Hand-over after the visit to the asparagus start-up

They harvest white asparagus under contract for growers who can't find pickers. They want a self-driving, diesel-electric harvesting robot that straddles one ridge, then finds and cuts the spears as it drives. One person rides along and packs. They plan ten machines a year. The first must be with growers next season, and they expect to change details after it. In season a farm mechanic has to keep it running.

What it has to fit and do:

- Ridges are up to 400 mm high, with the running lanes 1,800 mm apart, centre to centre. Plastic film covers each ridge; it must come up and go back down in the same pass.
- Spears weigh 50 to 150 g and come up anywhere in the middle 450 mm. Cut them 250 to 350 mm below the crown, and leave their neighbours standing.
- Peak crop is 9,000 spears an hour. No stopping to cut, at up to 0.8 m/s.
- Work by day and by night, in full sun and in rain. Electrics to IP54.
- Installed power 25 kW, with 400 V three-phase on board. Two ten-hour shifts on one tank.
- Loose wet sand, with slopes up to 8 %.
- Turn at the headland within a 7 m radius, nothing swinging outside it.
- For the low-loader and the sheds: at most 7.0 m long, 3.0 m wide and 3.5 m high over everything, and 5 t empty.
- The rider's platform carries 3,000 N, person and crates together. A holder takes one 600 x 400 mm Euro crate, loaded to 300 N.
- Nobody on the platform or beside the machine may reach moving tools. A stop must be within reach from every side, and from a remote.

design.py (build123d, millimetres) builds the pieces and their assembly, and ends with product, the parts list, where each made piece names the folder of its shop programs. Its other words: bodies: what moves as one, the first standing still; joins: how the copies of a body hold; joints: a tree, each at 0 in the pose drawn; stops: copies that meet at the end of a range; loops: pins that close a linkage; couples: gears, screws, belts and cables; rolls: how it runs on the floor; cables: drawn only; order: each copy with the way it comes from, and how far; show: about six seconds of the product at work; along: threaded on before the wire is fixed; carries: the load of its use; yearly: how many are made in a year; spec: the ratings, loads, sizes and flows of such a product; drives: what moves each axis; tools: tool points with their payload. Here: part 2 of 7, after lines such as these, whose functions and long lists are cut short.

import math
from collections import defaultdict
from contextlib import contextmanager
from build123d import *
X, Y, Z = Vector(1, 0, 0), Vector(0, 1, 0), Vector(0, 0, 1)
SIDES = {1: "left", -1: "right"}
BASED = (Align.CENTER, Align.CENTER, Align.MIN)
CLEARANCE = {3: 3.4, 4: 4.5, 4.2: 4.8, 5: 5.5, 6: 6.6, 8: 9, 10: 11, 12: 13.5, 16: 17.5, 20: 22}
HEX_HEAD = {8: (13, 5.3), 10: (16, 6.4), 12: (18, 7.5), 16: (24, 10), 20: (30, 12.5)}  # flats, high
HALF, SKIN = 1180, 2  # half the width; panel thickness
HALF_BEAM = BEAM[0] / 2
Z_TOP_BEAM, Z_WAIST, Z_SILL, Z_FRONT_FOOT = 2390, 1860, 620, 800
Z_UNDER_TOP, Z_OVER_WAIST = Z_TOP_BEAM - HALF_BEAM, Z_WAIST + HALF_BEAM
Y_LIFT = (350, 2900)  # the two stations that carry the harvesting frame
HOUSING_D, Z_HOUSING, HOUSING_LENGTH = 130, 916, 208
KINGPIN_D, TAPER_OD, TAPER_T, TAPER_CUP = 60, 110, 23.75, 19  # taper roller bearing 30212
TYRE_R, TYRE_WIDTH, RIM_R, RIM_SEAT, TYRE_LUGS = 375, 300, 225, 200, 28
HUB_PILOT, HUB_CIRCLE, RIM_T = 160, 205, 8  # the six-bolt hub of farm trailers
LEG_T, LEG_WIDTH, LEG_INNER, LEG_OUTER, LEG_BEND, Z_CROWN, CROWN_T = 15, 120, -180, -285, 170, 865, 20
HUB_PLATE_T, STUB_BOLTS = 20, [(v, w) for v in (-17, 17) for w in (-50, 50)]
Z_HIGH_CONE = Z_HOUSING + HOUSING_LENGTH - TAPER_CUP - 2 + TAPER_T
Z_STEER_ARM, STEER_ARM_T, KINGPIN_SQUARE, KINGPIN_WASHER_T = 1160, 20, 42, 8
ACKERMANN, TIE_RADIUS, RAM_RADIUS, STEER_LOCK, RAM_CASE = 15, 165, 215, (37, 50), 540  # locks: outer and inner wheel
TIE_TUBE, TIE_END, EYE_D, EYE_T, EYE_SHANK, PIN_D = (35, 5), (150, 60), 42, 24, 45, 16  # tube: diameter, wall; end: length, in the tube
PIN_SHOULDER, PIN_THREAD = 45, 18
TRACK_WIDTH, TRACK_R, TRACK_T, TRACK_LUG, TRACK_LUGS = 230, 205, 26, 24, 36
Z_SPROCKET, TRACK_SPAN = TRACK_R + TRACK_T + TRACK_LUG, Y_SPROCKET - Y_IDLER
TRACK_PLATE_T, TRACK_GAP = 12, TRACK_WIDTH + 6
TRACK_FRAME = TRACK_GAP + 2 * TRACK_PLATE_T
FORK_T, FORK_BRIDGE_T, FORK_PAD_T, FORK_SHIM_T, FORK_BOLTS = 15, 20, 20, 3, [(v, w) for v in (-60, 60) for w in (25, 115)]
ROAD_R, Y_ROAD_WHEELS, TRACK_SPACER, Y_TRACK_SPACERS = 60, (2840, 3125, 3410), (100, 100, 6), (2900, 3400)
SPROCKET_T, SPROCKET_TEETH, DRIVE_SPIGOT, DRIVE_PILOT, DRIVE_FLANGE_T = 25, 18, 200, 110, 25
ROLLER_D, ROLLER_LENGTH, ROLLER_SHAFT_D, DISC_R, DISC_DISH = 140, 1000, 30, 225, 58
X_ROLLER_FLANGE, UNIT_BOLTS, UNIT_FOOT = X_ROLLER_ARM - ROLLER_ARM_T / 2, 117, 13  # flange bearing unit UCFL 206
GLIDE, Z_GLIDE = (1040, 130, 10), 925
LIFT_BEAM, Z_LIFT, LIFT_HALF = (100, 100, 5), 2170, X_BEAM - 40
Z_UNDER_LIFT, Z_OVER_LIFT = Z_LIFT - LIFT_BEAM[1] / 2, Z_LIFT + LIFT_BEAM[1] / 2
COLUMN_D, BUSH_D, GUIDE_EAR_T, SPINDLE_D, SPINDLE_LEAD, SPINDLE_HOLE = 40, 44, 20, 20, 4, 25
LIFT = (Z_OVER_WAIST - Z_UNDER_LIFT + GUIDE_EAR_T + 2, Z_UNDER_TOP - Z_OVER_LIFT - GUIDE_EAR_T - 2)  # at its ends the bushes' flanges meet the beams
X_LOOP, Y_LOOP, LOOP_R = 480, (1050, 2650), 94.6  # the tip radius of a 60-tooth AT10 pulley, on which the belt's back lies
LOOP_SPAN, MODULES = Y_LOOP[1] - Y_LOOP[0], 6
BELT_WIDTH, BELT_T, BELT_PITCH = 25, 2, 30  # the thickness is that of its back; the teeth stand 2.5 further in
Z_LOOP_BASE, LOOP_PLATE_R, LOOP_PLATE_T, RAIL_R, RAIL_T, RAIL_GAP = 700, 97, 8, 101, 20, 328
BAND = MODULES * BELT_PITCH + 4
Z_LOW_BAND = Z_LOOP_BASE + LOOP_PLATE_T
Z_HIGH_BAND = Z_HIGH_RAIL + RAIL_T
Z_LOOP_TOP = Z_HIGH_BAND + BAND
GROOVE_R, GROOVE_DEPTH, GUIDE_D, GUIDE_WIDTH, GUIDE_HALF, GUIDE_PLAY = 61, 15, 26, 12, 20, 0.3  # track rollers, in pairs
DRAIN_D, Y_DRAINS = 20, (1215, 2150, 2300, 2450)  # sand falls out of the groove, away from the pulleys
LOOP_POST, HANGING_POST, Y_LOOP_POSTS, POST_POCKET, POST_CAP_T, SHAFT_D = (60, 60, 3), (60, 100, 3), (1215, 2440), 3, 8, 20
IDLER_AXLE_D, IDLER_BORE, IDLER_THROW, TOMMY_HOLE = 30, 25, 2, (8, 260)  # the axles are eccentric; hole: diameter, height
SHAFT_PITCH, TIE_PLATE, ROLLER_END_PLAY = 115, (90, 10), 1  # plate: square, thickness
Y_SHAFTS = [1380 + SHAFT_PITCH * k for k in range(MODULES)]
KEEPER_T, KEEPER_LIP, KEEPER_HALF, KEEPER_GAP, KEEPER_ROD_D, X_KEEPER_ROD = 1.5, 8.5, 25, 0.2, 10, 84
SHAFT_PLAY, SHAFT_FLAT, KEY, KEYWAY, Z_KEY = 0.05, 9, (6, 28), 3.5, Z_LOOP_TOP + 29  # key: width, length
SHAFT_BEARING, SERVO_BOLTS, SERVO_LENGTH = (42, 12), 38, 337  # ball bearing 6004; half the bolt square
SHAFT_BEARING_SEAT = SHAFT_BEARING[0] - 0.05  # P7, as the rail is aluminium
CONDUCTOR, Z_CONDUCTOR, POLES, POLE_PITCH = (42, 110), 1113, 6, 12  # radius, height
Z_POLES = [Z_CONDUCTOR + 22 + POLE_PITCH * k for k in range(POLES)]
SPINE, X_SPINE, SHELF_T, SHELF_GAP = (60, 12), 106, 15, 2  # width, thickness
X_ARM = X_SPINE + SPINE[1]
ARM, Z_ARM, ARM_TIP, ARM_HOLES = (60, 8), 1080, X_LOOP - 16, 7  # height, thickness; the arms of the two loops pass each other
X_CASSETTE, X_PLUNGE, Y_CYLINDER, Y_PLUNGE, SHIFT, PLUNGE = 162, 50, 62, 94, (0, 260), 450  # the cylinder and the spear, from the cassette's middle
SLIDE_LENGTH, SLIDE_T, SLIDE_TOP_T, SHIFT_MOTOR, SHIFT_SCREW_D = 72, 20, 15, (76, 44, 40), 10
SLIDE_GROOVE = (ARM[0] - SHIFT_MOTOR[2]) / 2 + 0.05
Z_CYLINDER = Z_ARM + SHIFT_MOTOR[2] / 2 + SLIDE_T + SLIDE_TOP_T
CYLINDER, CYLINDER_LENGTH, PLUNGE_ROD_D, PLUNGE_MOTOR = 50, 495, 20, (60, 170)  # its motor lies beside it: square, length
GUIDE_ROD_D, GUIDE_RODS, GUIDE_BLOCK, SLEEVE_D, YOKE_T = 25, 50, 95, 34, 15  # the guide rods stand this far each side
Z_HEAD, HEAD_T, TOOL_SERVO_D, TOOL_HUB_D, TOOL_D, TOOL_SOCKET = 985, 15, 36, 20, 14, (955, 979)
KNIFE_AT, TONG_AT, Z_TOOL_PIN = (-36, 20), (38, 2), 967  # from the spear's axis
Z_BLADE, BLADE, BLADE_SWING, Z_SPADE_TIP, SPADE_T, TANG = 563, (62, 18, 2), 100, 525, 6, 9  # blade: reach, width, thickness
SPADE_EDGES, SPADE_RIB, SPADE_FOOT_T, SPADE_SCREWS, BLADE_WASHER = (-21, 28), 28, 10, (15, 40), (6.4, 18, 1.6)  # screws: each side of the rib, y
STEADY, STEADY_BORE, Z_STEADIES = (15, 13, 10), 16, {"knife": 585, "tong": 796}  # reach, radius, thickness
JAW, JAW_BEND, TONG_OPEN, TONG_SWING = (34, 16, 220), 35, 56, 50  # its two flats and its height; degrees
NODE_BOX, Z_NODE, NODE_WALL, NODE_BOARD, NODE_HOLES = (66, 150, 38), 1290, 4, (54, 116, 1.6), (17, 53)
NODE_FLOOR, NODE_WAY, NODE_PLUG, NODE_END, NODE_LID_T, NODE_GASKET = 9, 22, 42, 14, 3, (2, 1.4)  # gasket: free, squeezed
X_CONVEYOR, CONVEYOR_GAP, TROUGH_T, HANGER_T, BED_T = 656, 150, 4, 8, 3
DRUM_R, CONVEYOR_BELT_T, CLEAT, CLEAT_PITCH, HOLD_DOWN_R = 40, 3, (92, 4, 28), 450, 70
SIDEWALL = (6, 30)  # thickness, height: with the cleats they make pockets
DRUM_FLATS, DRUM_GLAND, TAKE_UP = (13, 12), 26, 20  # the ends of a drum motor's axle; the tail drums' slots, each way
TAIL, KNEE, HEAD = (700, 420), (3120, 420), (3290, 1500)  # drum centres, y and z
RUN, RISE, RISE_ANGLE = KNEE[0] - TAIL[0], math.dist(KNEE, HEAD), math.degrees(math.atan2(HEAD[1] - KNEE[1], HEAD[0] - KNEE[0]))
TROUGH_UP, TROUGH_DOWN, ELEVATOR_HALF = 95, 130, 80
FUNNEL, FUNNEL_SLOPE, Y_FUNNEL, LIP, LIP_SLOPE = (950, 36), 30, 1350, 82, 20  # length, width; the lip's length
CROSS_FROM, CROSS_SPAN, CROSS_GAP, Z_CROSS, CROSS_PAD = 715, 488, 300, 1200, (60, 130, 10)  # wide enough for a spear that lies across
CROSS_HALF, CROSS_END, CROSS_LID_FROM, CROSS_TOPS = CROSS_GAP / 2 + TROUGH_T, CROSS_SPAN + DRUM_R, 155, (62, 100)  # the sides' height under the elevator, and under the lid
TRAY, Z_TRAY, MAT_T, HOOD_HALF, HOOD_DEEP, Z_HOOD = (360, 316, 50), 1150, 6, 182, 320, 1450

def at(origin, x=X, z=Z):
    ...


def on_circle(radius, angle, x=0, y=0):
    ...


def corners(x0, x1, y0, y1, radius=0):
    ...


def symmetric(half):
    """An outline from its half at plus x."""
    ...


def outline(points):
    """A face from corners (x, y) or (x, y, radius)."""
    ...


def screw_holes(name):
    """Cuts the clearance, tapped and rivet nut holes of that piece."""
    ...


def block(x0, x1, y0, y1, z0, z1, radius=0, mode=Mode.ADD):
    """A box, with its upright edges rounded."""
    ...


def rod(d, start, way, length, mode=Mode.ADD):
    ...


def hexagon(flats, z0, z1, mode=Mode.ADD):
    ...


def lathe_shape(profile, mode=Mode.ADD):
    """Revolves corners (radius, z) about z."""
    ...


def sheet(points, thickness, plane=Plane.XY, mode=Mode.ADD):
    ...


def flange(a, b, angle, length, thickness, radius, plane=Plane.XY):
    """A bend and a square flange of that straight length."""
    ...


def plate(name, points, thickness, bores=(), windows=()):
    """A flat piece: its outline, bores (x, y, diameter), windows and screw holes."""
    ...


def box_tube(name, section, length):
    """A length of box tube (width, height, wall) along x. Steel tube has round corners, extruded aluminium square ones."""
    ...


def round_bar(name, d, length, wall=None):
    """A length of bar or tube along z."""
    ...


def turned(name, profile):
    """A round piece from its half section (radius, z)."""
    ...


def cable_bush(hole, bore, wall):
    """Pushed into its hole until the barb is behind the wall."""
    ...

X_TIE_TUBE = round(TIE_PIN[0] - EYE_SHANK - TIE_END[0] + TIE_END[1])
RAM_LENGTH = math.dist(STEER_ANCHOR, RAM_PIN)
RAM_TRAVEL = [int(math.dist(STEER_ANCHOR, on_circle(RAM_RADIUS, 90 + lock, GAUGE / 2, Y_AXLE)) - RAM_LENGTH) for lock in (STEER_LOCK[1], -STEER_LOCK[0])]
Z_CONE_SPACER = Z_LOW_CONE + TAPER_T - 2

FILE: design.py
CONE_SPACER_SECTION = corners(KINGPIN_D / 2 + 0.1, KINGPIN_D / 2 + 5, 0, Z_HIGH_CONE - TAPER_T + 2 - Z_CONE_SPACER)


def make_cone_spacer():
    """Faced to set the bearings' end play, so that the kingpin's bolt can be drawn tight"""
    return turned("Cone spacer", CONE_SPACER_SECTION)


def kingpin_cap_section():
    """Bears on the upper cone, and sheds rain over the housing."""
    bore, top, rim = KINGPIN_D / 2 + 0.1, Z_STEER_ARM - Z_HIGH_CONE, HOUSING_D / 2
    return [(bore + 1, 0), (rim, 0), (rim, 4), (40, 10), (40, top), (bore + 1, top), (bore, top - 1), (bore, 1)]


def make_kingpin_cap():
    return turned("Kingpin cap", kingpin_cap_section())


def make_steering_arm():
    half, (x, y) = KINGPIN_SQUARE / 2 + 0.1, on_circle(RAM_RADIUS, 90 - ACKERMANN)
    points = [(-45, -45, 40), (45, -45, 40), (45, 30, 40), (x + 30, y + 18, 20), (x - 8, y + 32, 20), (-26, TIE_RADIUS + 16, 20), (-45, 30, 40)]
    return plate("Steering arm", points, STEER_ARM_T, windows=[corners(-half, half, -half, half, 2)])


def make_kingpin_washer():
    return plate("Kingpin washer", corners(-33, 33, -33, 33, 20), KINGPIN_WASHER_T)


def make_stub_axle():
    """Along z, from the hub plate through the hub, whose middle is at 0."""
    back = LEG_INNER + HUB_PLATE_T
    return turned("Stub axle", [(0, back - 10), (20, back - 10), (20, back), (72, back), (72, back + 36), (42, back + 44), (42, -86), (30, -86), (30, 40), (36, 40), (36, 52), (0, 52)])


def make_wheel_hub():
    pilot = HUB_PILOT / 2
    return turned("Wheel hub", [(30.05, -85.9), (62, -85.9), (70, -24), (125, -24), (125, 0), (pilot, 0), (pilot, 14), (60, 22), (48, 70, 10), (0, 72), (0, 54), (38, 54), (38, 39.9), (30.05, 39.9)])


def make_rim():
    w, well = TYRE_WIDTH / 2 - 22, RIM_SEAT - 26
    half = [(RIM_SEAT, -w + 14), (RIM_R, -w + 8), (RIM_R, -w), (RIM_SEAT - 4, -w + 6), (RIM_SEAT - 8, -72), (well - 4, -52)]
    other = [(r, -z) for r, z in reversed(half)]
    return turned("Rim", [*half, (well - 4, 0), (HUB_PILOT / 2 + 0.3, 0), (HUB_PILOT / 2 + 0.3, RIM_T), (well - 4, RIM_T), *other,
                          (RIM_SEAT, 75), (well, 50), (well, -50), (RIM_SEAT, -75)])


def make_tyre():
    """A flotation tyre with rows of slanted blocks."""
    w, bead = TYRE_WIDTH / 2, TYRE_WIDTH / 2 - 36
    tread = [(TYRE_R, 20), (TYRE_R - 16, 22), (TYRE_R - 16, 32), (TYRE_R - 1, 34), (TYRE_R - 5, 74), (TYRE_R - 20, 76), (TYRE_R - 21, 86), (TYRE_R - 7, 88)]
    half = [(RIM_SEAT, bead - 22), (RIM_SEAT, bead), (RIM_R, bead + 6), (RIM_R + 8, w - 14), (285, w, 90), (TYRE_R - 20, w - 8, 25), *tread[::-1]]
    inside = [(TYRE_R - 38, 110), (285, w - 18)]
    with BuildPart() as tyre:
        lathe_shape([*half, *[(p[0], -p[1], *p[2:]) for p in half[::-1]], *[(r, -z) for r, z in inside[::-1]], *inside])
        grooves = [Rot(0, 0, 360 * (k + 0.25 * way) / TYRE_LUGS) * Pos(TYRE_R + 4, 0, way * 78) * Rot(way * 24, -way * 9, 0) for k in range(TYRE_LUGS) for way in (1, -1)]
        with Locations(*grooves):
            Box(46, 26, 176, mode=Mode.SUBTRACT)
    return tyre.part


def eye(x):
    rod(EYE_D, (x, 0, -EYE_T / 2), Z, EYE_T)
    rod(PIN_D, (x, 0, -EYE_T), Z, 2 * EYE_T, Mode.SUBTRACT)


def make_rod_end():
    with BuildPart() as end:
        rod(16, (15, 0, 0), X, EYE_SHANK + 10)
        eye(0)
    return end.part


def make_jam_nut():
    with BuildPart() as nut:
        hexagon(HEX_HEAD[16][0], 0, 8)
        Cylinder(8, 8, align=BASED, mode=Mode.SUBTRACT)
    return nut.part


def make_tie_rod():
    return round_bar("Tie rod", TIE_TUBE[0], 2 * X_TIE_TUBE, TIE_TUBE[1])


def make_tie_rod_plug():
    """Slim enough to pass under the steering arm."""
    return round_bar("Tie rod plug", TIE_TUBE[0] - 2 * TIE_TUBE[1], TIE_END[0])


def make_steering_pin():
    """ISO 7379, shoulder 16 and thread M12; z = 0 is the shoulder's end."""
    r, top = PIN_D / 2 - 0.02, PIN_SHOULDER
    with BuildPart() as pin:
        lathe_shape([(0, -PIN_THREAD), (6, -PIN_THREAD), (6, 0), (r, 0), (r, top), (12, top), (12, top + 11), (0, top + 11)])
        hexagon(8, top + 5, top + 11, Mode.SUBTRACT)
    return pin.part


def make_steering_actuator():
    with BuildPart() as case:
        rod(54, (40, 0, 0), X, RAM_CASE - 40)
        block(40, 110, -115, 28, -23, 44, 20)
        rod(66, (100, -78, 11), X, 170)
        block(0, 42, -15, 15, -EYE_T / 2, EYE_T / 2)
        eye(0)
        rod(30.1, (56, 0, 0), X, RAM_CASE, Mode.SUBTRACT)
    return case.part


def make_steering_actuator_rod():
    with BuildPart() as ram:
        rod(30, (60 - RAM_TRAVEL[0], 0, 0), X, RAM_LENGTH - 160 + RAM_TRAVEL[0])
        rod(20, (RAM_LENGTH - 102, 0, 0), X, 88)
        eye(RAM_LENGTH)
    return ram.part


# ---------------------------------------------------------------- Tracks: x along the track from the idler, y up, z across
def make_fork_bridge():
    half = TRACK_FRAME / 2 + FORK_T + FORK_SHIM_T + 8
    return plate("Fork bridge", corners(-half, half, -125, 125, 8), FORK_BRIDGE_T)


def make_fork_cheek():
    top = Z_SILL - HALF_BEAM - FORK_BRIDGE_T - Z_SPROCKET
    return plate("Fork cheek", symmetric([(95, -12, 25), (115, top)]), FORK_T)


def make_fork_shim():
    """Chosen from 2 to 4 thick, to fill the gap that the welded fork leaves"""
    return plate("Fork shim", corners(-85, 85, 0, 140, 10), FORK_SHIM_T)


def track_plate(name, tail, bores=()):
    """The idler's screws slide in a slot, to tension the track; a spanner reaches the tension bolt through the window"""
    return plate(name, [(-110, -130, 60), (150, -178, 60), *tail, (150, 170, 60), (-110, 130, 60)], TRACK_PLATE_T, bores,
                 [corners(-40, 25, -8.75, 8.75, 8.7), corners(84, 124, -45, 45, 15)])


def make_inner_track_plate():
    return track_plate("Inner track plate", [(TRACK_SPAN + 165, -178, 160), (TRACK_SPAN + 165, 170, 160)], [(TRACK_SPAN, 0, DRIVE_SPIGOT + 0.5)])


def make_outer_track_plate():
    return track_plate("Outer track plate", [(TRACK_SPAN - 190, -178, 40), (TRACK_SPAN - 140, 0, 80), (TRACK_SPAN - 190, 170, 40)])


def make_track_spacer():
    return box_tube("Track spacer", TRACK_SPACER, TRACK_GAP)


def make_fork_pad():
    """Gives the fork's bolts their thread."""
    return plate("Fork pad", corners(-85, 85, 0, 140, 10), FORK_PAD_T)


def make_tension_lug():
    return plate("Tension lug", corners(0, 50, -25, 25, 2), 20)


def make_rubber_track():
    outer, middle = TRACK_R + TRACK_T, Pos(TRACK_SPAN / 2, 0)
    with BuildPart() as track:
        with BuildSketch(Plane.XY.offset(-TRACK_WIDTH / 2)):
            with Locations(middle):
                rim = SlotCenterToCenter(TRACK_SPAN, 2 * outer)
                SlotCenterToCenter(TRACK_SPAN, 2 * TRACK_R, mode=Mode.SUBTRACT)
        extrude(amount=TRACK_WIDTH)
        with BuildSketch(Plane.XY.offset(-34), Plane.XY.offset(20)):
            with Locations(middle):
                SlotCenterToCenter(TRACK_SPAN, 2 * TRACK_R)
                SlotCenterToCenter(TRACK_SPAN, 2 * TRACK_R - 36, mode=Mode.SUBTRACT)
        extrude(amount=14)
        path, lugs = rim.face().outer_wire(), []
        for k in range(2 * TRACK_LUGS):
            u, way = (k + 0.5) / (2 * TRACK_LUGS), (-1) ** k
            point = path.position_at(u)
            out = Vector(point.X - min(max(point.X, 0), TRACK_SPAN), point.Y, 0).normalized()
            lugs.append(at((point.X, point.Y, way * 54), Z, out) * Rot(0, 0, way * 28) * Pos(0, 0, TRACK_LUG / 2 - 4))
        with Locations(*lugs):
            Box(118, 32, TRACK_LUG + 8)
        with BuildSketch():
            with Locations(middle):
                SlotCenterToCenter(TRACK_SPAN, 2 * (outer + TRACK_LUG))
        extrude(amount=TRACK_WIDTH / 2, both=True, mode=Mode.INTERSECT)
    return track.part


def track_axle(name, d):
    half, r = TRACK_GAP / 2, d / 2
    return turned(name, [(0, -half), (r + 6, -half), (r + 6, -80.1), (r, -80.1), (r, 80.1), (r + 6, 80.1), (r + 6, half), (0, half)])


def make_track_idler_axle():
    return track_axle("Track idler axle", 40)


def make_track_idler():
    half = [(20.05, 80), (45, 80), (52, 8), (TRACK_R - 40, 6), (TRACK_R - 30, 16), (TRACK_R, 16)]
    return turned("", [*half, *[(r, -z) for r, z in half[::-1]]])


def make_road_wheel_axle():
    return track_axle("Road wheel axle", 30)


def make_road_wheel():
    half = [(15.05, 80), (ROAD_R, 80), (ROAD_R, 38), (36, 36)]
    return turned("", [*half, *[(r, -z) for r, z in half[::-1]]])


def make_sprocket():
    with BuildPart() as sprocket:
        with BuildSketch():
            Circle(TRACK_R)
            with PolarLocations(TRACK_R - 4, SPROCKET_TEETH):
                Circle(24, mode=Mode.SUBTRACT)
            with PolarLocations(135, 6):
                Circle(22, mode=Mode.SUBTRACT)
            Circle(DRIVE_PILOT / 2 + 0.2, mode=Mode.SUBTRACT)
        extrude(amount=SPROCKET_T)
        screw_holes("Sprocket")
    return sprocket.part


def make_track_gearmotor():
    """z = 0 is the face that lies on the inner track plate."""
    r = DRIVE_SPIGOT / 2
    return turned("Track gearmotor", [(0, -165), (95, -165), (104, -150), (104, -DRIVE_FLANGE_T), (142, -DRIVE_FLANGE_T), (142, 0), (r, 0), (r, 40), (60.05, 40), (60.05, -40), (0, -40)])


def make_track_gearmotor_hub():
    face = (TRACK_FRAME - SPROCKET_T) / 2
    return turned("Track gearmotor hub", [(0, -39.9), (60, -39.9), (60, 40.1), (96, 40.1), (96, face), (DRIVE_PILOT / 2, face), (DRIVE_PILOT / 2, face + 40, 8), (0, face + 40)])


# ---------------------------------------------------------------- Film roller
def make_roller_tube():
    return round_bar("Roller tube", ROLLER_D, ROLLER_LENGTH, 3)


def make_roller_shaft():
    return round_bar("Roller shaft", ROLLER_SHAFT_D, 2 * X_ROLLER_FLANGE - 6)


DISC_FLAT, DISC_BORE = ROLLER_D / 2 + 6, ROLLER_SHAFT_D + 0.4
DISC_SLOPE = math.atan2(DISC_DISH, DISC_R - DISC_FLAT)


def make_roller_disc():
    bore, c, s = DISC_BORE / 2, SKIN * math.cos(DISC_SLOPE), SKIN * math.sin(DISC_SLOPE)
    return turned("Roller disc", [(bore, 0), (DISC_FLAT, 0), (DISC_R, DISC_DISH), (DISC_R + s, DISC_DISH - c), (DISC_FLAT + SKIN * math.tan(DISC_SLOPE / 2), -SKIN), (bore, -SKIN)])


def make_bearing_unit_housing():
    with BuildPart() as housing:
        sheet([(90, 0, 13), (0, 48, 40), (-90, 0, 13), (0, -48, 40)], UNIT_FOOT)
        Cylinder(39, 31, align=BASED)
        rod(46.1, (0, 0, 0), Z, 31, Mode.SUBTRACT)
        rod(52.1, (0, 0, 9.95), Z, 16.1, Mode.SUBTRACT)
        screw_holes("Bearing unit housing")
    return housing.part


def make_bearing_unit_insert():
    r = ROLLER_SHAFT_D / 2
    return turned("Bearing unit insert", [(r, 2), (23, 2), (23, 10), (26, 10), (26, 26), (23, 26), (23, 44), (r, 44)])


def make_film_glide():
    return plate("Film glide", symmetric([(GLIDE[0] / 2 + 10, -GLIDE[1] / 2, 6), (GLIDE[0] / 2, GLIDE[1] / 2, 6)]), GLIDE[2])


# ---------------------------------------------------------------- Harvesting frame and lift
def make_lift_beam():
    with BuildPart() as beam:
        add(box_tube("Lift beam", LIFT_BEAM, 2 * LIFT_HALF))
        rod(SPINDLE_HOLE, (LIFT_HALF, 0, -LIFT_BEAM[1] / 2), Z, LIFT_BEAM[1], Mode.SUBTRACT)
    return beam.part


def make_loop_beam():
    return box_tube("Loop beam", LIFT_BEAM, Y_LIFT[1] - Y_LIFT[0] - LIFT_BEAM[0])


def make_guide_ear():
    return plate("Guide ear", [(-120, -38, 3), (40, -38, 30), (40, 38, 30), (-120, 38, 3)], GUIDE_EAR_T, [(0, 0, BUSH_D)])


def make_guide_bush():
    r, bore = BUSH_D / 2 + 0.04, COLUMN_D / 2 + 0.06
    return turned("", [(bore, 2), (26, 2), (26, 0), (r, 0), (r, -28), (bore, -28)])


def make_guide_column():
    """Sawn to the gap that the welded chassis leaves, and set in its screws' clearance."""
    return round_bar("Guide column", COLUMN_D, Z_UNDER_TOP - Z_OVER_WAIST)


def make_screw_jack():
    with BuildPart() as jack:
        block(-70, 70, -48, 48, 0, 14, 8)
        block(-42, 42, -48, 48, 14, 105, 10)
        rod(100, (0, -40, 62), -Y, 220)
        rod(SPINDLE_D + 0.1, (0, 0, 0), Z, 60, Mode.SUBTRACT)
        rod(60.1, (0, 0, 29.95), Z, 30.1, Mode.SUBTRACT)
        screw_holes("Screw jack")
    return jack.part


def make_jack_spindle():
    low = Z_UNDER_LIFT + LIFT[0] - 50 - Z_TOP_BEAM - HALF_BEAM
    return turned("", [(0, low), (SPINDLE_D / 2, low), (SPINDLE_D / 2, 30), (30, 30), (30, 60), (0, 60)])


def make_jack_nut():
    return turned("Jack nut", [(SPINDLE_D / 2 + 0.05, 0), (45, 0), (45, -14), (22, -14), (22, -45), (SPINDLE_D / 2 + 0.05, -45)])


# ---------------------------------------------------------------- Loops: the origin lies on the front pulleys' axis
def oval(radius, mode=Mode.ADD):
    with Locations((0, LOOP_SPAN / 2)):
        SlotCenterToCenter(LOOP_SPAN, 2 * radius, rotation=90, mode=mode)


def loop_plate(name, bores=()):
    with BuildPart() as piece:
        with BuildSketch():
            oval(LOOP_PLATE_R)
        extrude(amount=LOOP_PLATE_T)
        for y, d in bores:
            rod(d, (0, y - Y_LOOP[0], 0), Z, LOOP_PLATE_T, Mode.SUBTRACT)
        screw_holes(name)
    return piece.part


POST_HOLES = [(y, CLEARANCE[16]) for y in Y_LOOP_POSTS]
SHAFT_HOLES, FEED_HOLE = [(y, SHAFT_D + 4) for y in Y_SHAFTS], (2200, 20)


def make_loop_base():
    return loop_plate("Loop base", POST_HOLES + [(y, SHAFT_D + 1) for y in Y_SHAFTS])


def make_loop_top():
    return loop_plate("Loop top", [*POST_HOLES, *SHAFT_HOLES, FEED_HOLE])


RAIL_BORES = [*POST_HOLES, FEED_HOLE] + [(y, SHAFT_BEARING[0] - 6) for y in Y_SHAFTS] + [(y - IDLER_THROW, IDLER_AXLE_D + 0.1) for y in Y_LOOP]


def loop_rail_blank():
    with BuildPart() as blank:
        with BuildSketch():
            oval(RAIL_R)
            with Locations(*[(v * GROOVE_R, y - Y_LOOP[0]) for y in Y_DRAINS for v in SIDES]):
                Circle(DRAIN_D / 2, mode=Mode.SUBTRACT)
        extrude(amount=-RAIL_T)
        for y, d in RAIL_BORES:
            rod(d, (0, y - Y_LOOP[0], 0), -Z, RAIL_T, Mode.SUBTRACT)
    return blank.part


def post_pocket(y):
    half = LOOP_POST[0] / 2 + 0.1
    return corners(-half, half, y - Y_LOOP[0] - half, y - Y_LOOP[0] + half, 2 * LOOP_POST[2])


def make_loop_rail():
    """The guide rollers run in its groove and the load roller on its outer land. The shafts' bearings and the posts are seated in the same face, at z = 0."""
    with BuildPart() as rail:
        add(loop_rail_blank())
        with BuildSketch():
            oval(GROOVE_R + (GUIDE_D + GUIDE_PLAY) / 2)
            oval(GROOVE_R - (GUIDE_D + GUIDE_PLAY) / 2, Mode.SUBTRACT)
        extrude(amount=-GROOVE_DEPTH, mode=Mode.SUBTRACT)
        for y in Y_LOOP_POSTS:
            sheet(post_pocket(y), POST_POCKET, Plane.XY.offset(-POST_POCKET), Mode.SUBTRACT)
        for y in Y_SHAFTS:
            rod(SHAFT_BEARING_SEAT, (0, y - Y_LOOP[0], 0), -Z, SHAFT_BEARING[1], Mode.SUBTRACT)
    return rail.part


def make_band_post():
    return box_tube("Band post", LOOP_POST, BAND)


def make_rail_post():
    return box_tube("Rail post", LOOP_POST, RAIL_GAP + 2 * POST_POCKET)


def make_hanging_post():
    """Its wide side lies across the machine, the way the loop would swing."""
    return box_tube("Hanging post", HANGING_POST, Z_UNDER_LIFT - POST_CAP_T - Z_LOOP_TOP - LOOP_PLATE_T)


def make_post_cap():
    x, y = HANGING_POST[1] / 2 + 5, HANGING_POST[0] / 2 + 10
    return plate("Post cap", corners(-x, x, -y, y, 5), POST_CAP_T, [(0, 0, CLEARANCE[16])])


TIE_LENGTH = Z_OVER_LIFT + 2 * TIE_PLATE[1] - Z_LOOP_BASE + 50


def make_tie_plate():
    """Takes the tie rod's pull to the beam's webs, and to the post's walls."""
    half = TIE_PLATE[0] / 2
    return plate("Tie plate", corners(-half, half, -half, half, 5), TIE_PLATE[1], [(0, 0, CLEARANCE[16])])


def make_feed_bush():
    return cable_bush(FEED_HOLE[1], 14.5, LOOP_PLATE_T)


def make_loop_tie_rod():
    with BuildPart() as tie:
        rod(16, (0, 0, 0), -Z, TIE_LENGTH)
    return tie.part


IDLER_AXLE_LENGTH, IDLER_SEAT_R = Z_LOOP_TOP - Z_LOW_BAND, IDLER_BORE / 2 - 0.01
IDLER_SEATS = ([(0, 0), (IDLER_SEAT_R - 1, 0), (IDLER_SEAT_R, 1), (IDLER_SEAT_R, BAND), (0, BAND)],
               [(0, IDLER_AXLE_LENGTH - BAND), (IDLER_SEAT_R, IDLER_AXLE_LENGTH - BAND), (IDLER_SEAT_R, IDLER_AXLE_LENGTH - 1), (IDLER_SEAT_R - 1, IDLER_AXLE_LENGTH), (0, IDLER_AXLE_LENGTH)])
TOMMY = (Vector(IDLER_AXLE_D / 2, 0, TOMMY_HOLE[1]), -X, TOMMY_HOLE[0], IDLER_AXLE_D)


def make_idler_axle():
    """Turned with a tommy bar, it moves its idlers out and tensions their belts; its end screws then clamp it."""
    with BuildPart() as axle:
        rod(IDLER_AXLE_D, (0, 0, BAND), Z, IDLER_AXLE_LENGTH - 2 * BAND)
        for seat in IDLER_SEATS:
            revolve(Pos(0, IDLER_THROW) * (Plane.XZ * outline(seat)), Axis((0, IDLER_THROW, 0), Z))
        rod(TOMMY[2], TOMMY[0], TOMMY[1], TOMMY[3], Mode.SUBTRACT)
        screw_holes("Idler axle")
    return axle.part


BELT_EDGE = (BELT_PITCH - BELT_WIDTH) / 2


def make_belt_idler():
    """It turns on two sealed bearings, whose inner rings stand proud. They are drawn in one with it, and its teeth are left off"""
    bore, edge, rim = IDLER_BORE / 2, BELT_EDGE - 0.3, LOOP_R + 4
    half = [(bore, 0), (bore + 3, 0), (bore + 3, 1.5), (23.5, 1.5), (23.5, 0.7), (32, 0.7), (34, 11), (LOOP_R - 12, 11), (LOOP_R - 10, 0.7), (rim, 0.7), (rim, edge), (LOOP_R, edge)]
    return turned("", [*half, *[(r, BELT_PITCH - z) for r, z in half[::-1]]])


def make_belt_keeper():
    """A drive pulley meshes with both straight runs of its belt, as with two racks, to the teeth's full depth. The lips of two keepers
    lap the belt's back there, so that no tooth can lift, and the dog passes between them"""
    root, tail = LOOP_R + BELT_T + KEEPER_GAP - KEEPER_T, SHAFT_PITCH / 2
    with BuildPart() as keeper:
        sheet(symmetric([(root, -KEEPER_HALF), (root, KEEPER_HALF), (root - 4, KEEPER_HALF), (root - 4, tail + 10, 6)]), KEEPER_T)
        for v in SIDES:
            flange((v * root, v * KEEPER_HALF), (v * root, -v * KEEPER_HALF), 90, KEEPER_LIP - 2 * KEEPER_T, KEEPER_T, KEEPER_T)
            rod(KEEPER_ROD_D + 0.2, (v * X_KEEPER_ROD, tail, 0), Z, KEEPER_T, Mode.SUBTRACT)
        rod(SHAFT_D + 4, (0, 0, 0), Z, KEEPER_T, Mode.SUBTRACT)
    return keeper.part


def make_keeper_rod():
    return round_bar("Keeper rod", KEEPER_ROD_D, BAND)


def make_drive_pulley():
    """It is drawn to its teeth's tips, and the belt as its back alone; the teeth of both are left off"""
    with BuildPart() as pulley:
        lathe_shape(corners(SHAFT_D / 2 + 0.01, LOOP_R, BELT_EDGE, BELT_PITCH - BELT_EDGE))
        rod(9, (SHAFT_FLAT + 14, 0, BELT_PITCH / 2), X, LOOP_R, Mode.SUBTRACT)  # the way to its set screw
        screw_holes("Drive pulley")
    return pulley.part


def make_module_belt():
    with BuildPart() as belt:
        with BuildSketch(Plane.XY.offset(BELT_EDGE)):
            oval(LOOP_R + BELT_T)
            oval(LOOP_R, Mode.SUBTRACT)
        extrude(amount=BELT_WIDTH)
    return belt.part


SHAFT_LENGTH = Z_LOOP_TOP + LOOP_PLATE_T + 40 - Z_LOOP_BASE
SHAFT_FLATS = [(z - Z_LOOP_BASE + 5, z - Z_LOOP_BASE + BAND - 9) for z in (Z_LOW_BAND, Z_HIGH_BAND)]


def drive_shaft_section(r):
    lead = r - SHAFT_D / 2 + 1
    return [(0, 0), (r - lead, 0), (r, lead), (r, SHAFT_LENGTH - lead), (r - lead, SHAFT_LENGTH), (0, SHAFT_LENGTH)]


def make_drive_shaft():
    """Flats for the pulleys' set screws, and a keyway for the servo."""
    with BuildPart() as shaft:
        lathe_shape(drive_shaft_section((SHAFT_D - SHAFT_PLAY) / 2))
        for low, high in SHAFT_FLATS:
            block(SHAFT_FLAT, SHAFT_D, -SHAFT_D, SHAFT_D, low, high, mode=Mode.SUBTRACT)
        with BuildSketch(Plane.YZ.offset(SHAFT_D / 2 - KEYWAY)):
            with Locations((0, Z_KEY - Z_LOOP_BASE)):
                SlotOverall(KEY[1], KEY[0], rotation=90)
        extrude(amount=KEYWAY, mode=Mode.SUBTRACT)
    return shaft.part


def make_shaft_key():
    with BuildPart() as key:
        with BuildSketch():
            SlotOverall(KEY[1], KEY[0])
        extrude(amount=KEY[0])
    return key.part


def make_shaft_bearing_outer_ring():
    return round_bar("", SHAFT_BEARING[0], SHAFT_BEARING[1], 7.6)


def make_shaft_bearing_inner_ring():
    return round_bar("", SHAFT_D + 6.7, SHAFT_BEARING[1], 3.35)


def make_loop_servo():
    back = SERVO_LENGTH - 17
    with BuildPart() as servo:
        block(-48, 48, -48, 48, 0, 10, 6)
        lathe_shape([(0, 10), (43, 10), (43, 105), (40, 108), (40, back - 40), (34, back - 37), (34, back), (0, back)])
        block(-12, 12, -14, 14, back, SERVO_LENGTH, 4)
        rod(40.1, (0, 0, 0), Z, 50.05, Mode.SUBTRACT)
        rod(52.1, (0, 0, 19.95), Z, 14.1, Mode.SUBTRACT)
        screw_holes("Loop servo")
    return servo.part


def make_loop_servo_hub():
    with BuildPart() as hub:
        lathe_shape([(SHAFT_D / 2, 2), (20, 2), (20, 20), (26, 20), (26, 34), (20, 34), (20, 50), (0, 50), (0, 40), (SHAFT_D / 2, 40)])
        block(0, SHAFT_D / 2 + 2.8, -KEY[0] / 2 - 0.01, KEY[0] / 2 + 0.01, 0, 40, mode=Mode.SUBTRACT)
    return hub.part


def make_conductor_rail():
    """Six insulated poles: two each for 48 V, its return and the bus."""
    with BuildPart() as rail:
        with BuildSketch():
            oval(CONDUCTOR[0])
            oval(LOOP_POST[0] / 2, Mode.SUBTRACT)
        extrude(amount=CONDUCTOR[1])
        with BuildSketch(*[Plane.XY.offset(z - Z_CONDUCTOR - 1.6) for z in Z_POLES]):
            oval(CONDUCTOR[0] + 1)
            oval(CONDUCTOR[0] - 9, Mode.SUBTRACT)
        extrude(amount=3.2 + ROLLER_END_PLAY, mode=Mode.SUBTRACT)  # the shoes run on the lower flanks, and can rise with their carrier
        screw_holes("Conductor rail")
    return rail.part


# ---------------------------------------------------------------- Module carrier
Z_COLLECTOR, COLLECTOR = (Z_POLES[0] + Z_POLES[-1]) / 2, (20, 70)
DOG_D, DOG_FOOT, DOG_HOLE, DOG_LENGTH = 8.8, (11, 3), 9, X_ARM - LOOP_R - BELT_T + 0.1
Z_DOGS = [[band + BELT_PITCH * (k + 0.5) for band in (Z_LOW_BAND, Z_HIGH_BAND)] for k in range(MODULES)]


def make_spine():
    """It has holes for the dogs of all six belt pairs, so that every module fits every place."""
    half = SPINE[0] / 2
    window = corners(-COLLECTOR[0] / 2 - 0.5, COLLECTOR[0] / 2 + 0.5, *(Z_COLLECTOR - Z_ARM + v * (COLLECTOR[1] / 2 + 0.5) for v in (-1, 1)), 2)
    return plate("Spine", corners(-half, half, Z_LOW_BAND - Z_ARM, Z_LOOP_TOP - Z_ARM, 5), SPINE[1], windows=[window])


def make_roller_shelf():
    """Screwed on, so that a module comes off its loop sideways. Its notch clears the load roller."""
    back, notch = X_SPINE - GROOVE_R, GUIDE_D / 2 + 1.5
    half = [(-12, 33, 10), (12, 33, 10), (back, SPINE[0] / 2), (back, notch), (back - GUIDE_WIDTH - 3, notch, 2)]
    return plate("Roller shelf", [*half, *[(p[0], -p[1], *p[2:]) for p in half[::-1]]], SHELF_T)


def make_track_roller():
    """Sealed; its stud points to plus z."""
    r, deep = GUIDE_D / 2, GUIDE_WIDTH + 0.6
    with BuildPart() as roller:
        lathe_shape([(0, -deep), (r, -deep), (r, -0.6), (7, -0.6), (7, 0), (5, 0), (5, 12), (0, 12)])
        hexagon(4, 8, 12, Mode.SUBTRACT)
    return roller.part


BELT_DOG_SECTION = [(0, 0), (DOG_FOOT[0] / 2, 0), (DOG_FOOT[0] / 2, DOG_FOOT[1]), (DOG_D / 2, DOG_FOOT[1]), (DOG_D / 2, DOG_LENGTH - 0.5), (DOG_D / 2 - 0.5, DOG_LENGTH), (0, DOG_LENGTH)]


def make_belt_dog():
    """Its pin floats in the spine, which draws in round the bends. Its foot is screwed to a false tooth of the belt, and drawn only touching it"""
    return turned("Belt dog", BELT_DOG_SECTION)


ARM_STEP = (ARM_TIP - X_SPINE - 20) / ARM_HOLES
ARM_WINDOWS = [corners(x - 17, x + 17, -11, 11, 10.5) for x in (18 + ARM_STEP * (k + 0.5) for k in range(ARM_HOLES))]


def make_arm_plate():
    """Cold-drawn flat bar, whose smooth edges are the cassette's ways."""
    with BuildPart() as arm:
        block(0, ARM_TIP - X_SPINE, -ARM[0] / 2, ARM[0] / 2, -ARM[1] / 2, ARM[1] / 2)
        for window in ARM_WINDOWS:
            sheet(window, ARM[1], Plane.XY.offset(-ARM[1] / 2), Mode.SUBTRACT)
    return arm.part


def make_arm_end():
    half = SPINE[0] / 2 + ARM[1]
    return plate("Arm end", corners(-half, half, -ARM[0] / 2, ARM[0] / 2, 2), ARM[1], windows=[corners(v - 7, v + 7, -14, 14, 3) for v in (-17, 17)])


def make_collector():
    """Its shoes are sprung and follow the rail's slots; they are drawn fast"""
    with BuildPart() as collector:
        block(-COLLECTOR[0] / 2, COLLECTOR[0] / 2, -COLLECTOR[1] / 2, COLLECTOR[1] / 2, CONDUCTOR[0] + 6 - X_ARM, 0, 2)
        block(-27, 27, -COLLECTOR[1] / 2 - 3, COLLECTOR[1] / 2 + 3, 0, 5, 4)
        for z in Z_POLES:
            block(-6, 6, z - Z_COLLECTOR - 1.55, z - Z_COLLECTOR + 1.55, CONDUCTOR[0] - 4 - X_ARM, CONDUCTOR[0] + 6 - X_ARM)
        screw_holes("Collector")
    return collector.part


# ---------------------------------------------------------------- Cassette
SLIDE_HALF = SPINE[0] / 2 + ARM[1] + 6
SLIDE_GROOVES = [(v * (SPINE[0] + ARM[1]) / 2, ARM[1] + play) for v, play in ((-1, 1), (1, 0.2))]  # middle, width: one guides, and the other floats
SLIDE_CORNER, SLIDE_WAY = 4, 8  # the way is for the shift motor's cable


def make_slide_shoe():
    """Two of them run on the arms. The grooves are in the face at z = 0."""
    half = SLIDE_LENGTH / 2
    with BuildPart() as shoe:
        block(-half, half, -SLIDE_HALF, SLIDE_HALF, -SLIDE_T, 0, SLIDE_CORNER)
        for y, width in SLIDE_GROOVES:
            block(-half, half, y - width / 2, y + width / 2, -SLIDE_GROOVE, 0, mode=Mode.SUBTRACT)
        rod(SLIDE_WAY, (0, 0, 0), -Z, SLIDE_T, Mode.SUBTRACT)
        screw_holes("Slide shoe")
    return shoe.part


def make_slide_top():
    """The cylinder slides into its three slots from the side."""
    near, far, rim, r = -35, 2 * X_PLUNGE + 35, Y_CYLINDER + 20, SLEEVE_D / 2 + 0.3
    slots = [corners(x - r, x + r, Y_CYLINDER - r, rim + 2 * r, r - 0.1) for x in (X_PLUNGE + v * GUIDE_RODS for v in (-1, 0, 1))]
    return plate("Slide top", [(near, -26, 5), (-near, -26, 5), (-near, 10, 15), (far, 25, 8), (far, rim, 3), (near, rim, 3)], SLIDE_TOP_T, [(0, 0, 2 * SLIDE_WAY)], slots)


def make_shift_motor():
    with BuildPart() as motor:
        Box(*SHIFT_MOTOR)
        rod(SHIFT_SCREW_D + 0.1, (-SHIFT_MOTOR[0], 0, 0), X, 2 * SHIFT_MOTOR[0], Mode.SUBTRACT)
        screw_holes("Shift motor")
    return motor.part


def make_shift_screw():
    return round_bar("Shift screw", SHIFT_SCREW_D, ARM_TIP - X_ARM)


def make_plunge_cylinder():
    """Its guide block stands on z = 0. The motor lies beside it, and drives the ball screw by a belt under the top cover."""
    half, (motor, long), nose = CYLINDER / 2, PLUNGE_MOTOR, Z_HEAD + HEAD_T + YOKE_T + 5 - Z_CYLINDER
    with BuildPart() as cylinder:
        block(-GUIDE_RODS - 20, GUIDE_RODS + 20, -20, 20, 0, GUIDE_BLOCK, 6)
        block(-half, half, -half, half, GUIDE_BLOCK, CYLINDER_LENGTH, 2)
        block(-motor / 2, motor / 2, -half - 5 - motor, half, CYLINDER_LENGTH, CYLINDER_LENGTH + 35, 10)
        block(-motor / 2, motor / 2, -half - 5 - motor, -half - 5, CYLINDER_LENGTH - long, CYLINDER_LENGTH, 6)
        rod(SLEEVE_D - 2, (0, 0, 0), -Z, -nose)
        rod(PLUNGE_ROD_D + 0.1, (0, 0, nose), Z, CYLINDER_LENGTH - 15 - nose, Mode.SUBTRACT)
        for v in SIDES:
            rod(SLEEVE_D, (v * GUIDE_RODS, 0, 0), -Z, 40)
            rod(GUIDE_ROD_D + 0.06, (v * GUIDE_RODS, 0, GUIDE_BLOCK), -Z, GUIDE_BLOCK + 40, Mode.SUBTRACT)
        screw_holes("Plunge cylinder")
    return cylinder.part


def make_plunge_rod():
    """The yoke, with the piston rod and two hollow guide rods that take the side loads."""
    foot, reach = Z_CYLINDER - Z_HEAD - HEAD_T, GUIDE_RODS + GUIDE_ROD_D / 2 + 2
    with BuildPart() as piece:
        block(-reach, reach, -15, 15, 0, YOKE_T, 5)
        Cylinder(PLUNGE_ROD_D / 2, foot + CYLINDER_LENGTH - 20, align=BASED)
        for v in SIDES:
            rod(GUIDE_ROD_D, (v * GUIDE_RODS, 0, 0), Z, foot + GUIDE_BLOCK + PLUNGE)
            rod(GUIDE_ROD_D - 9, (v * GUIDE_RODS, 0, 0), Z, foot + GUIDE_BLOCK + PLUNGE - 10, Mode.SUBTRACT)
        screw_holes("Plunge rod")
    return piece.part


NODE_POSTS = [(u * NODE_HOLES[0], v * NODE_HOLES[1]) for u in (-1, 1) for v in (-1, 1)]
Y_NODE_SCREW = (NODE_BOX[1] - NODE_END) / 2
Z_NODE_LID = NODE_BOX[2] - NODE_LID_T
NODE_OUTSIDE = corners(-NODE_BOX[0] / 2, NODE_BOX[0] / 2, -NODE_BOX[1] / 2, NODE_BOX[1] / 2, 5)
NODE_INSIDE = corners(NODE_WALL - NODE_BOX[0] / 2, NODE_BOX[0] / 2 - NODE_WALL, NODE_END - NODE_BOX[1] / 2, NODE_BOX[1] / 2 - NODE_END, 2)
NODE_GLANDS = [((u * NODE_HOLES[0], v * NODE_BOX[1] / 2, NODE_WAY), v * Y) for u in SIDES for v in SIDES]


def make_node_box():
    """The lid lands on two bosses, which set the gasket's squeeze."""
    with BuildPart() as box:
        sheet(NODE_OUTSIDE, Z_NODE_LID - NODE_GASKET[1])
        sheet(NODE_INSIDE, NODE_BOX[2], Plane.XY.offset(NODE_WALL), Mode.SUBTRACT)
        for x, y in NODE_POSTS:
            rod(8, (x, y, 0), Z, NODE_FLOOR)
        for v in (-1, 1):
            rod(7, (0, v * Y_NODE_SCREW, 0), Z, Z_NODE_LID)
        for seat, way in NODE_GLANDS:
            rod(14.8, seat, -way, NODE_END, Mode.SUBTRACT)
        screw_holes("Node box")
    return box.part


def make_node_lid():
    return plate("Node lid", NODE_OUTSIDE, NODE_LID_T)

def make_node_gasket():
    return plate("Node gasket", NODE_OUTSIDE, NODE_GASKET[0], [(0, v * Y_NODE_SCREW, 7.4) for v in SIDES], [NODE_INSIDE])


def make_cable_gland():
    with BuildPart() as gland:
        lathe_shape([(0, -12), (8, -12), (8, 7), (9.5, 7), (9.5, 19), (6, 24), (0, 24)])
        hexagon(19, 0, 5)
        rod(7.2, (0, 0, -12), Z, 36, Mode.SUBTRACT)
    return gland.part


def make_node_board():
    return plate("", corners(-NODE_BOARD[0] / 2, NODE_BOARD[0] / 2, -NODE_BOARD[1] / 2, NODE_BOARD[1] / 2), NODE_BOARD[2], [(x, y, 3.2) for x, y in NODE_POSTS])


# ---------------------------------------------------------------- Tools: x and y from the spear's axis
def make_tool_head():
    back = Y_CYLINDER - Y_PLUNGE - 16
    return plate("Tool head", [(-58, back, 10), (60, back, 10), (60, 24, 10), (36, 56, 10), (-58, 56, 14)], HEAD_T, [(*p, TOOL_HUB_D + 1) for p in (KNIFE_AT, TONG_AT)])


def make_tool_servo():
    return turned("Tool servo", [(TOOL_HUB_D / 2 + 0.05, 0), (TOOL_SERVO_D / 2, 0), (TOOL_SERVO_D / 2, 42), (16, 44), (16, 90), (0, 90), (0, 26.05), (14.05, 26.05), (14.05, 19.95), (TOOL_HUB_D / 2 + 0.05, 19.95)])


def make_tool_servo_socket():
    r, bore = TOOL_HUB_D / 2, TOOL_D / 2 + 0.05
    low, floor, pin = (z - Z_HEAD - HEAD_T for z in (*TOOL_SOCKET, Z_TOOL_PIN))
    with BuildPart() as socket:
        lathe_shape([(bore + 0.5, low), (r, low), (r, 20), (14, 20), (14, 26), (0, 26), (0, floor), (bore, floor), (bore, low + 0.5)])
        rod(4.1, (0, -r, pin), Y, 2 * r, Mode.SUBTRACT)
    return socket.part


def make_detent_pin():
    """Its sprung ball clicks out behind the socket."""
    r = TOOL_HUB_D / 2
    return turned("", [(0, -r - 4), (1.6, -r - 4), (2.45, -r - 1.6), (2, -r - 0.2), (2, r), (4, r), (4, r + 2), (2.5, r + 4), (4.5, r + 8), (0, r + 8)])


Z_TONG, TANG_LENGTH, TOOL_PIN_HOLE = Z_BLADE + 8, BLADE[2] - 0.2, 4.1
KNIFE_SHAFT_LENGTH, TONG_SHAFT_LENGTH = TOOL_SOCKET[1] - Z_BLADE - 0.2, TOOL_SOCKET[1] - Z_TONG


def tool_shaft_section(length):
    r = TOOL_D / 2
    return [(0, 0), (r, 0), (r, length - 0.8), (r - 0.8, length), (0, length)]


def tool_pin_hole(length):
    return Vector(0, -TOOL_D / 2, length + Z_TOOL_PIN - TOOL_SOCKET[1]), Y, TOOL_PIN_HOLE, TOOL_D


def tool_shaft(length):
    mouth, way, d, depth = tool_pin_hole(length)
    lathe_shape(tool_shaft_section(length))
    rod(d, mouth, way, depth, Mode.SUBTRACT)


def make_knife_shaft():
    """Two flats at its foot drive the blade."""
    with BuildPart() as shaft:
        tool_shaft(KNIFE_SHAFT_LENGTH)
        for v in (-1, 1):
            block(-TOOL_D, TOOL_D, v * TANG / 2, v * TOOL_D, 0, TANG_LENGTH, mode=Mode.SUBTRACT)
        screw_holes("Knife shaft")
    return shaft.part


BLADE_BEVEL, BLADE_EDGE_FROM = 25, 14


def blade_blank():
    reach, half, thick = BLADE[0], BLADE[1] / 2, BLADE[2]
    with BuildPart() as blank:
        with BuildSketch():
            add(outline([(-11, -half, 6), (reach, -half), (reach - 10, half, 3), (-11, half, 6)]))
            with BuildSketch(mode=Mode.SUBTRACT):
                Circle(TOOL_D / 2 + 0.1)
                Rectangle(2 * TOOL_D, TANG + 0.2, mode=Mode.INTERSECT)
        extrude(amount=thick)
    return blank.part


def make_blade():
    """Bevelled on the edge that leads."""
    reach, half, thick = BLADE[0], BLADE[1] / 2, BLADE[2]
    run = thick / math.tan(math.radians(BLADE_BEVEL))
    with BuildPart() as blade:
        add(blade_blank())
        sheet([(-half, 0), (run - half, thick), (-half, thick)], reach, Plane.YZ.offset(BLADE_EDGE_FROM), Mode.SUBTRACT)
    return blade.part


def make_blade_washer():
    """ISO 7093, which laps the blade's hole all round."""
    return round_bar("", BLADE_WASHER[1], BLADE_WASHER[2], (BLADE_WASHER[1] - BLADE_WASHER[0]) / 2)


def make_spade():
    """Breaks the soil, guards the blade in its slot, and is the fixed jaw. Its origin is under the head; its ear carries the tong's steady."""
    (left, right), top, slot, tip = SPADE_EDGES, -SPADE_FOOT_T, Z_BLADE + BLADE[2] / 2 - Z_HEAD, Z_SPADE_TIP - Z_HEAD
    ear, reach = Z_STEADIES["tong"] + STEADY[2] / 2 - Z_HEAD, TONG_AT[0] + STEADY[1]
    return plate("Spade", [(left, top), (left, slot + 3), (29, slot + 3, 2), (29, slot - 3, 2), (left, slot - 3), (left, slot - 12, 4), (12, tip - 1, 4), (48, slot - 12, 10), (48, slot + 25, 20),
                           (right, slot + 70, 30), (right, ear - 50, 20), (reach, ear - 12, 5), (reach, ear + 12, 5), (right, ear + 50, 20), (right, top)], SPADE_T)


def make_spade_rib():
    """Makes a T of the spade, on the side away from the spear"""
    tip = Z_BLADE + 12 - Z_HEAD
    return plate("Spade rib", [(0, -SPADE_FOOT_T), (0, tip), (4, tip), (SPADE_RIB, tip + 200, 100), (SPADE_RIB, -SPADE_FOOT_T)], SPADE_T)


def make_spade_foot():
    face = KNIFE_AT[1] - SPADE_T / 2
    return plate("Spade foot", [(SPADE_EDGES[0], face), (SPADE_EDGES[1], face), (SPADE_EDGES[1], face + 39, 4), (SPADE_EDGES[0], face + 39, 4)], SPADE_FOOT_T)


def make_shaft_steady():
    """Welded to the spade, it bears a tool's shaft close to its work."""
    reach, r, thickness = STEADY
    return plate("Shaft steady", [(-r, -r, r - 1), (reach, -r), (reach, r), (-r, r, r - 1)], thickness)


def make_steady_bush():
    return turned("", corners(TOOL_D / 2 + 0.05, STEADY_BORE / 2 + 0.03, 0, STEADY[2]))


def make_tong_shaft():
    with BuildPart() as shaft:
        tool_shaft(TONG_SHAFT_LENGTH)
    return shaft.part


def make_tong_jaw():
    """Folded hollow, to cup a spear of 10 to 34 against the spade."""
    with BuildPart() as jaw:
        sheet(corners(-4, JAW[0], 0, JAW[2]), SKIN)
        flange((JAW[0], JAW[2]), (JAW[0], 0), JAW_BEND, JAW[1], SKIN, 2 * SKIN)
    return jaw.part


# ---------------------------------------------------------------- Conveyors: drawn in y and z about the knee drum
def make_conveyor_hanger():
    low = KNEE[1] - TROUGH_DOWN + 10 - Z_LOOP_BASE
    return plate("Conveyor hanger", symmetric([(120, low, 15), (120, -150, 40), (200, -60, 20), (200, 0)]), HANGER_T, windows=[corners(x - 40, x + 40, -110, -70, 8) for x in (-60, 60)])


def up_slope(along, out=0):
    """A point of the rising part: along it from the knee, and out to its carrying side."""
    return on_circle(out, RISE_ANGLE + 90, *on_circle(along, RISE_ANGLE))


ELEVATOR_FROM = 260


def take_up(x):
    """The slot in which a tail drum is drawn back to tension its belt."""
    return corners(x - TAKE_UP, x + TAKE_UP, -CLEARANCE[8] / 2, CLEARANCE[8] / 2, 4.4)


def drum_fork(centre, end):
    """The open slot that takes the flats of a drum motor's axle."""
    floor, half = centre - DRUM_FLATS[0] / 2 - 0.1, DRUM_FLATS[1] / 2 + 0.1
    return [(end, -half, 2), (floor, -half), (floor, half), (end, half, 2)]


def make_trough_side():
    nose = -RUN - 90
    return plate("Trough side", [(nose, -TROUGH_DOWN, 110), (up_slope(0, -ELEVATOR_HALF)[0] - 25, -TROUGH_DOWN, 90), up_slope(ELEVATOR_FROM, -ELEVATOR_HALF),
                                 up_slope(ELEVATOR_FROM, ELEVATOR_HALF), (-180, TROUGH_UP, 60), (nose, TROUGH_UP, 110)], TROUGH_T, windows=[take_up(-RUN)])


def make_elevator_side():
    """Its beak reaches over the cross belt."""
    end, root, beak = RISE + 60, RISE - 32, -2 * ELEVATOR_HALF
    return plate("Elevator side", [(ELEVATOR_FROM, -ELEVATOR_HALF), (root, -ELEVATOR_HALF, 10), (root, beak, 8), (end, beak, 50), *drum_fork(RISE, end),
                                   (end, ELEVATOR_HALF, 60), (ELEVATOR_FROM, ELEVATOR_HALF)], TROUGH_T)


def bed(name, length, width=CONVEYOR_GAP):
    """A strip between a conveyor's sides."""
    return plate(name, corners(0, length, 0, width), BED_T)


def make_trough_bed():
    return bed("Trough bed", RUN - 160)


def make_trough_funnel():
    """Leads a dropped spear in between the belt's sidewalls."""
    return bed("Trough funnel", *FUNNEL)


def make_elevator_bed():
    return bed("Elevator bed", RISE - ELEVATOR_FROM - 80)


def make_elevator_cover():
    """Closes the rising pockets; its flared foot leads the spears' tips in."""
    with BuildPart() as cover:
        sheet(corners(0, RISE - ELEVATOR_FROM - 60, 0, CONVEYOR_GAP), BED_T)
        flange((0, 0), (0, CONVEYOR_GAP), -35, 80, BED_T, 2 * BED_T)
    return cover.part


def make_elevator_lip():
    """The spears tip over the head drum and slide down it."""
    return bed("Elevator lip", LIP)


def make_cross_bed():
    return bed("Cross bed", CROSS_SPAN - 120, CROSS_GAP)


def make_cross_side():
    low, high = CROSS_TOPS
    return plate("Cross side", [(-50, -60, 20), (CROSS_END, -60, 20), *drum_fork(CROSS_SPAN, CROSS_END), (CROSS_END, high), (CROSS_LID_FROM, high), (CROSS_LID_FROM, low, 5), (-50, low, 20)],
                 TROUGH_T, windows=[take_up(0)])


def make_cross_lid():
    """Makes a tunnel of the belt, too low for an arm."""
    return plate("Cross lid", corners(CROSS_LID_FROM, CROSS_END, -CROSS_HALF, CROSS_HALF), SKIN)


def make_cross_pad():
    return plate("Cross pad", corners(-CROSS_PAD[0] / 2, CROSS_PAD[0] / 2, -CROSS_PAD[1] / 2, CROSS_PAD[1] / 2, 5), CROSS_PAD[2])


def make_tray_hood():
    x, drop = HOOD_HALF - 2 * SKIN, Z_HOOD - Z_CROSS - CROSS_TOPS[1] - 2 * SKIN
    with BuildPart() as hood:
        sheet(corners(-x, x, -HOOD_DEEP, 0), SKIN)
        flange((x, 0), (x, -HOOD_DEEP), -90, drop, SKIN, SKIN)
        flange((-x, -HOOD_DEEP), (-x, 0), -90, drop, SKIN, SKIN)
    return hood.part


def make_hood_back():
    return plate("Hood back", corners(-HOOD_HALF, HOOD_HALF, Z_TRAY - Z_HOOD, SKIN, 2 * SKIN), SKIN)


def belt_outline(r):
    """The face that a line at r from the drums' centres encloses."""
    bend = HOLD_DOWN_R + DRUM_R + CONVEYOR_BELT_T - r
    shift = r * math.tan(math.radians(RISE_ANGLE / 2))
    with BuildSketch() as face:
        add(outline([(-RUN, -r), (shift, -r, r), up_slope(RISE, -r), up_slope(RISE, r), (-shift, r, bend), (-RUN, r)]))
        with Locations((-RUN, 0), up_slope(RISE)):
            Circle(r)
    return face.sketch


def make_conveyor_belt():
    """Its sidewalls are corrugated, and drawn plain"""
    half, back = CONVEYOR_GAP / 2 - 3, DRUM_R + CONVEYOR_BELT_T
    with BuildPart() as belt:
        extrude(belt_outline(back) - belt_outline(DRUM_R), half, both=True)
        wall = belt_outline(back + SIDEWALL[1]) - belt_outline(back - 1)
        for v in SIDES:
            extrude(Pos(0, 0, v * CLEAT[0] / 2) * wall, SIDEWALL[0], dir=v * Z)
        runs = [(Rot(0, 0, 180), RUN), (Rot(0, 0, RISE_ANGLE), RISE)]
        with Locations(*[turn * Pos(u, v * (back + CLEAT[2] / 2 - 1)) for turn, length in runs for u in range(200, int(length), CLEAT_PITCH) for v in SIDES]):
            Box(CLEAT[1], CLEAT[2] + 2, CLEAT[0] + SIDEWALL[0])
    return belt.part
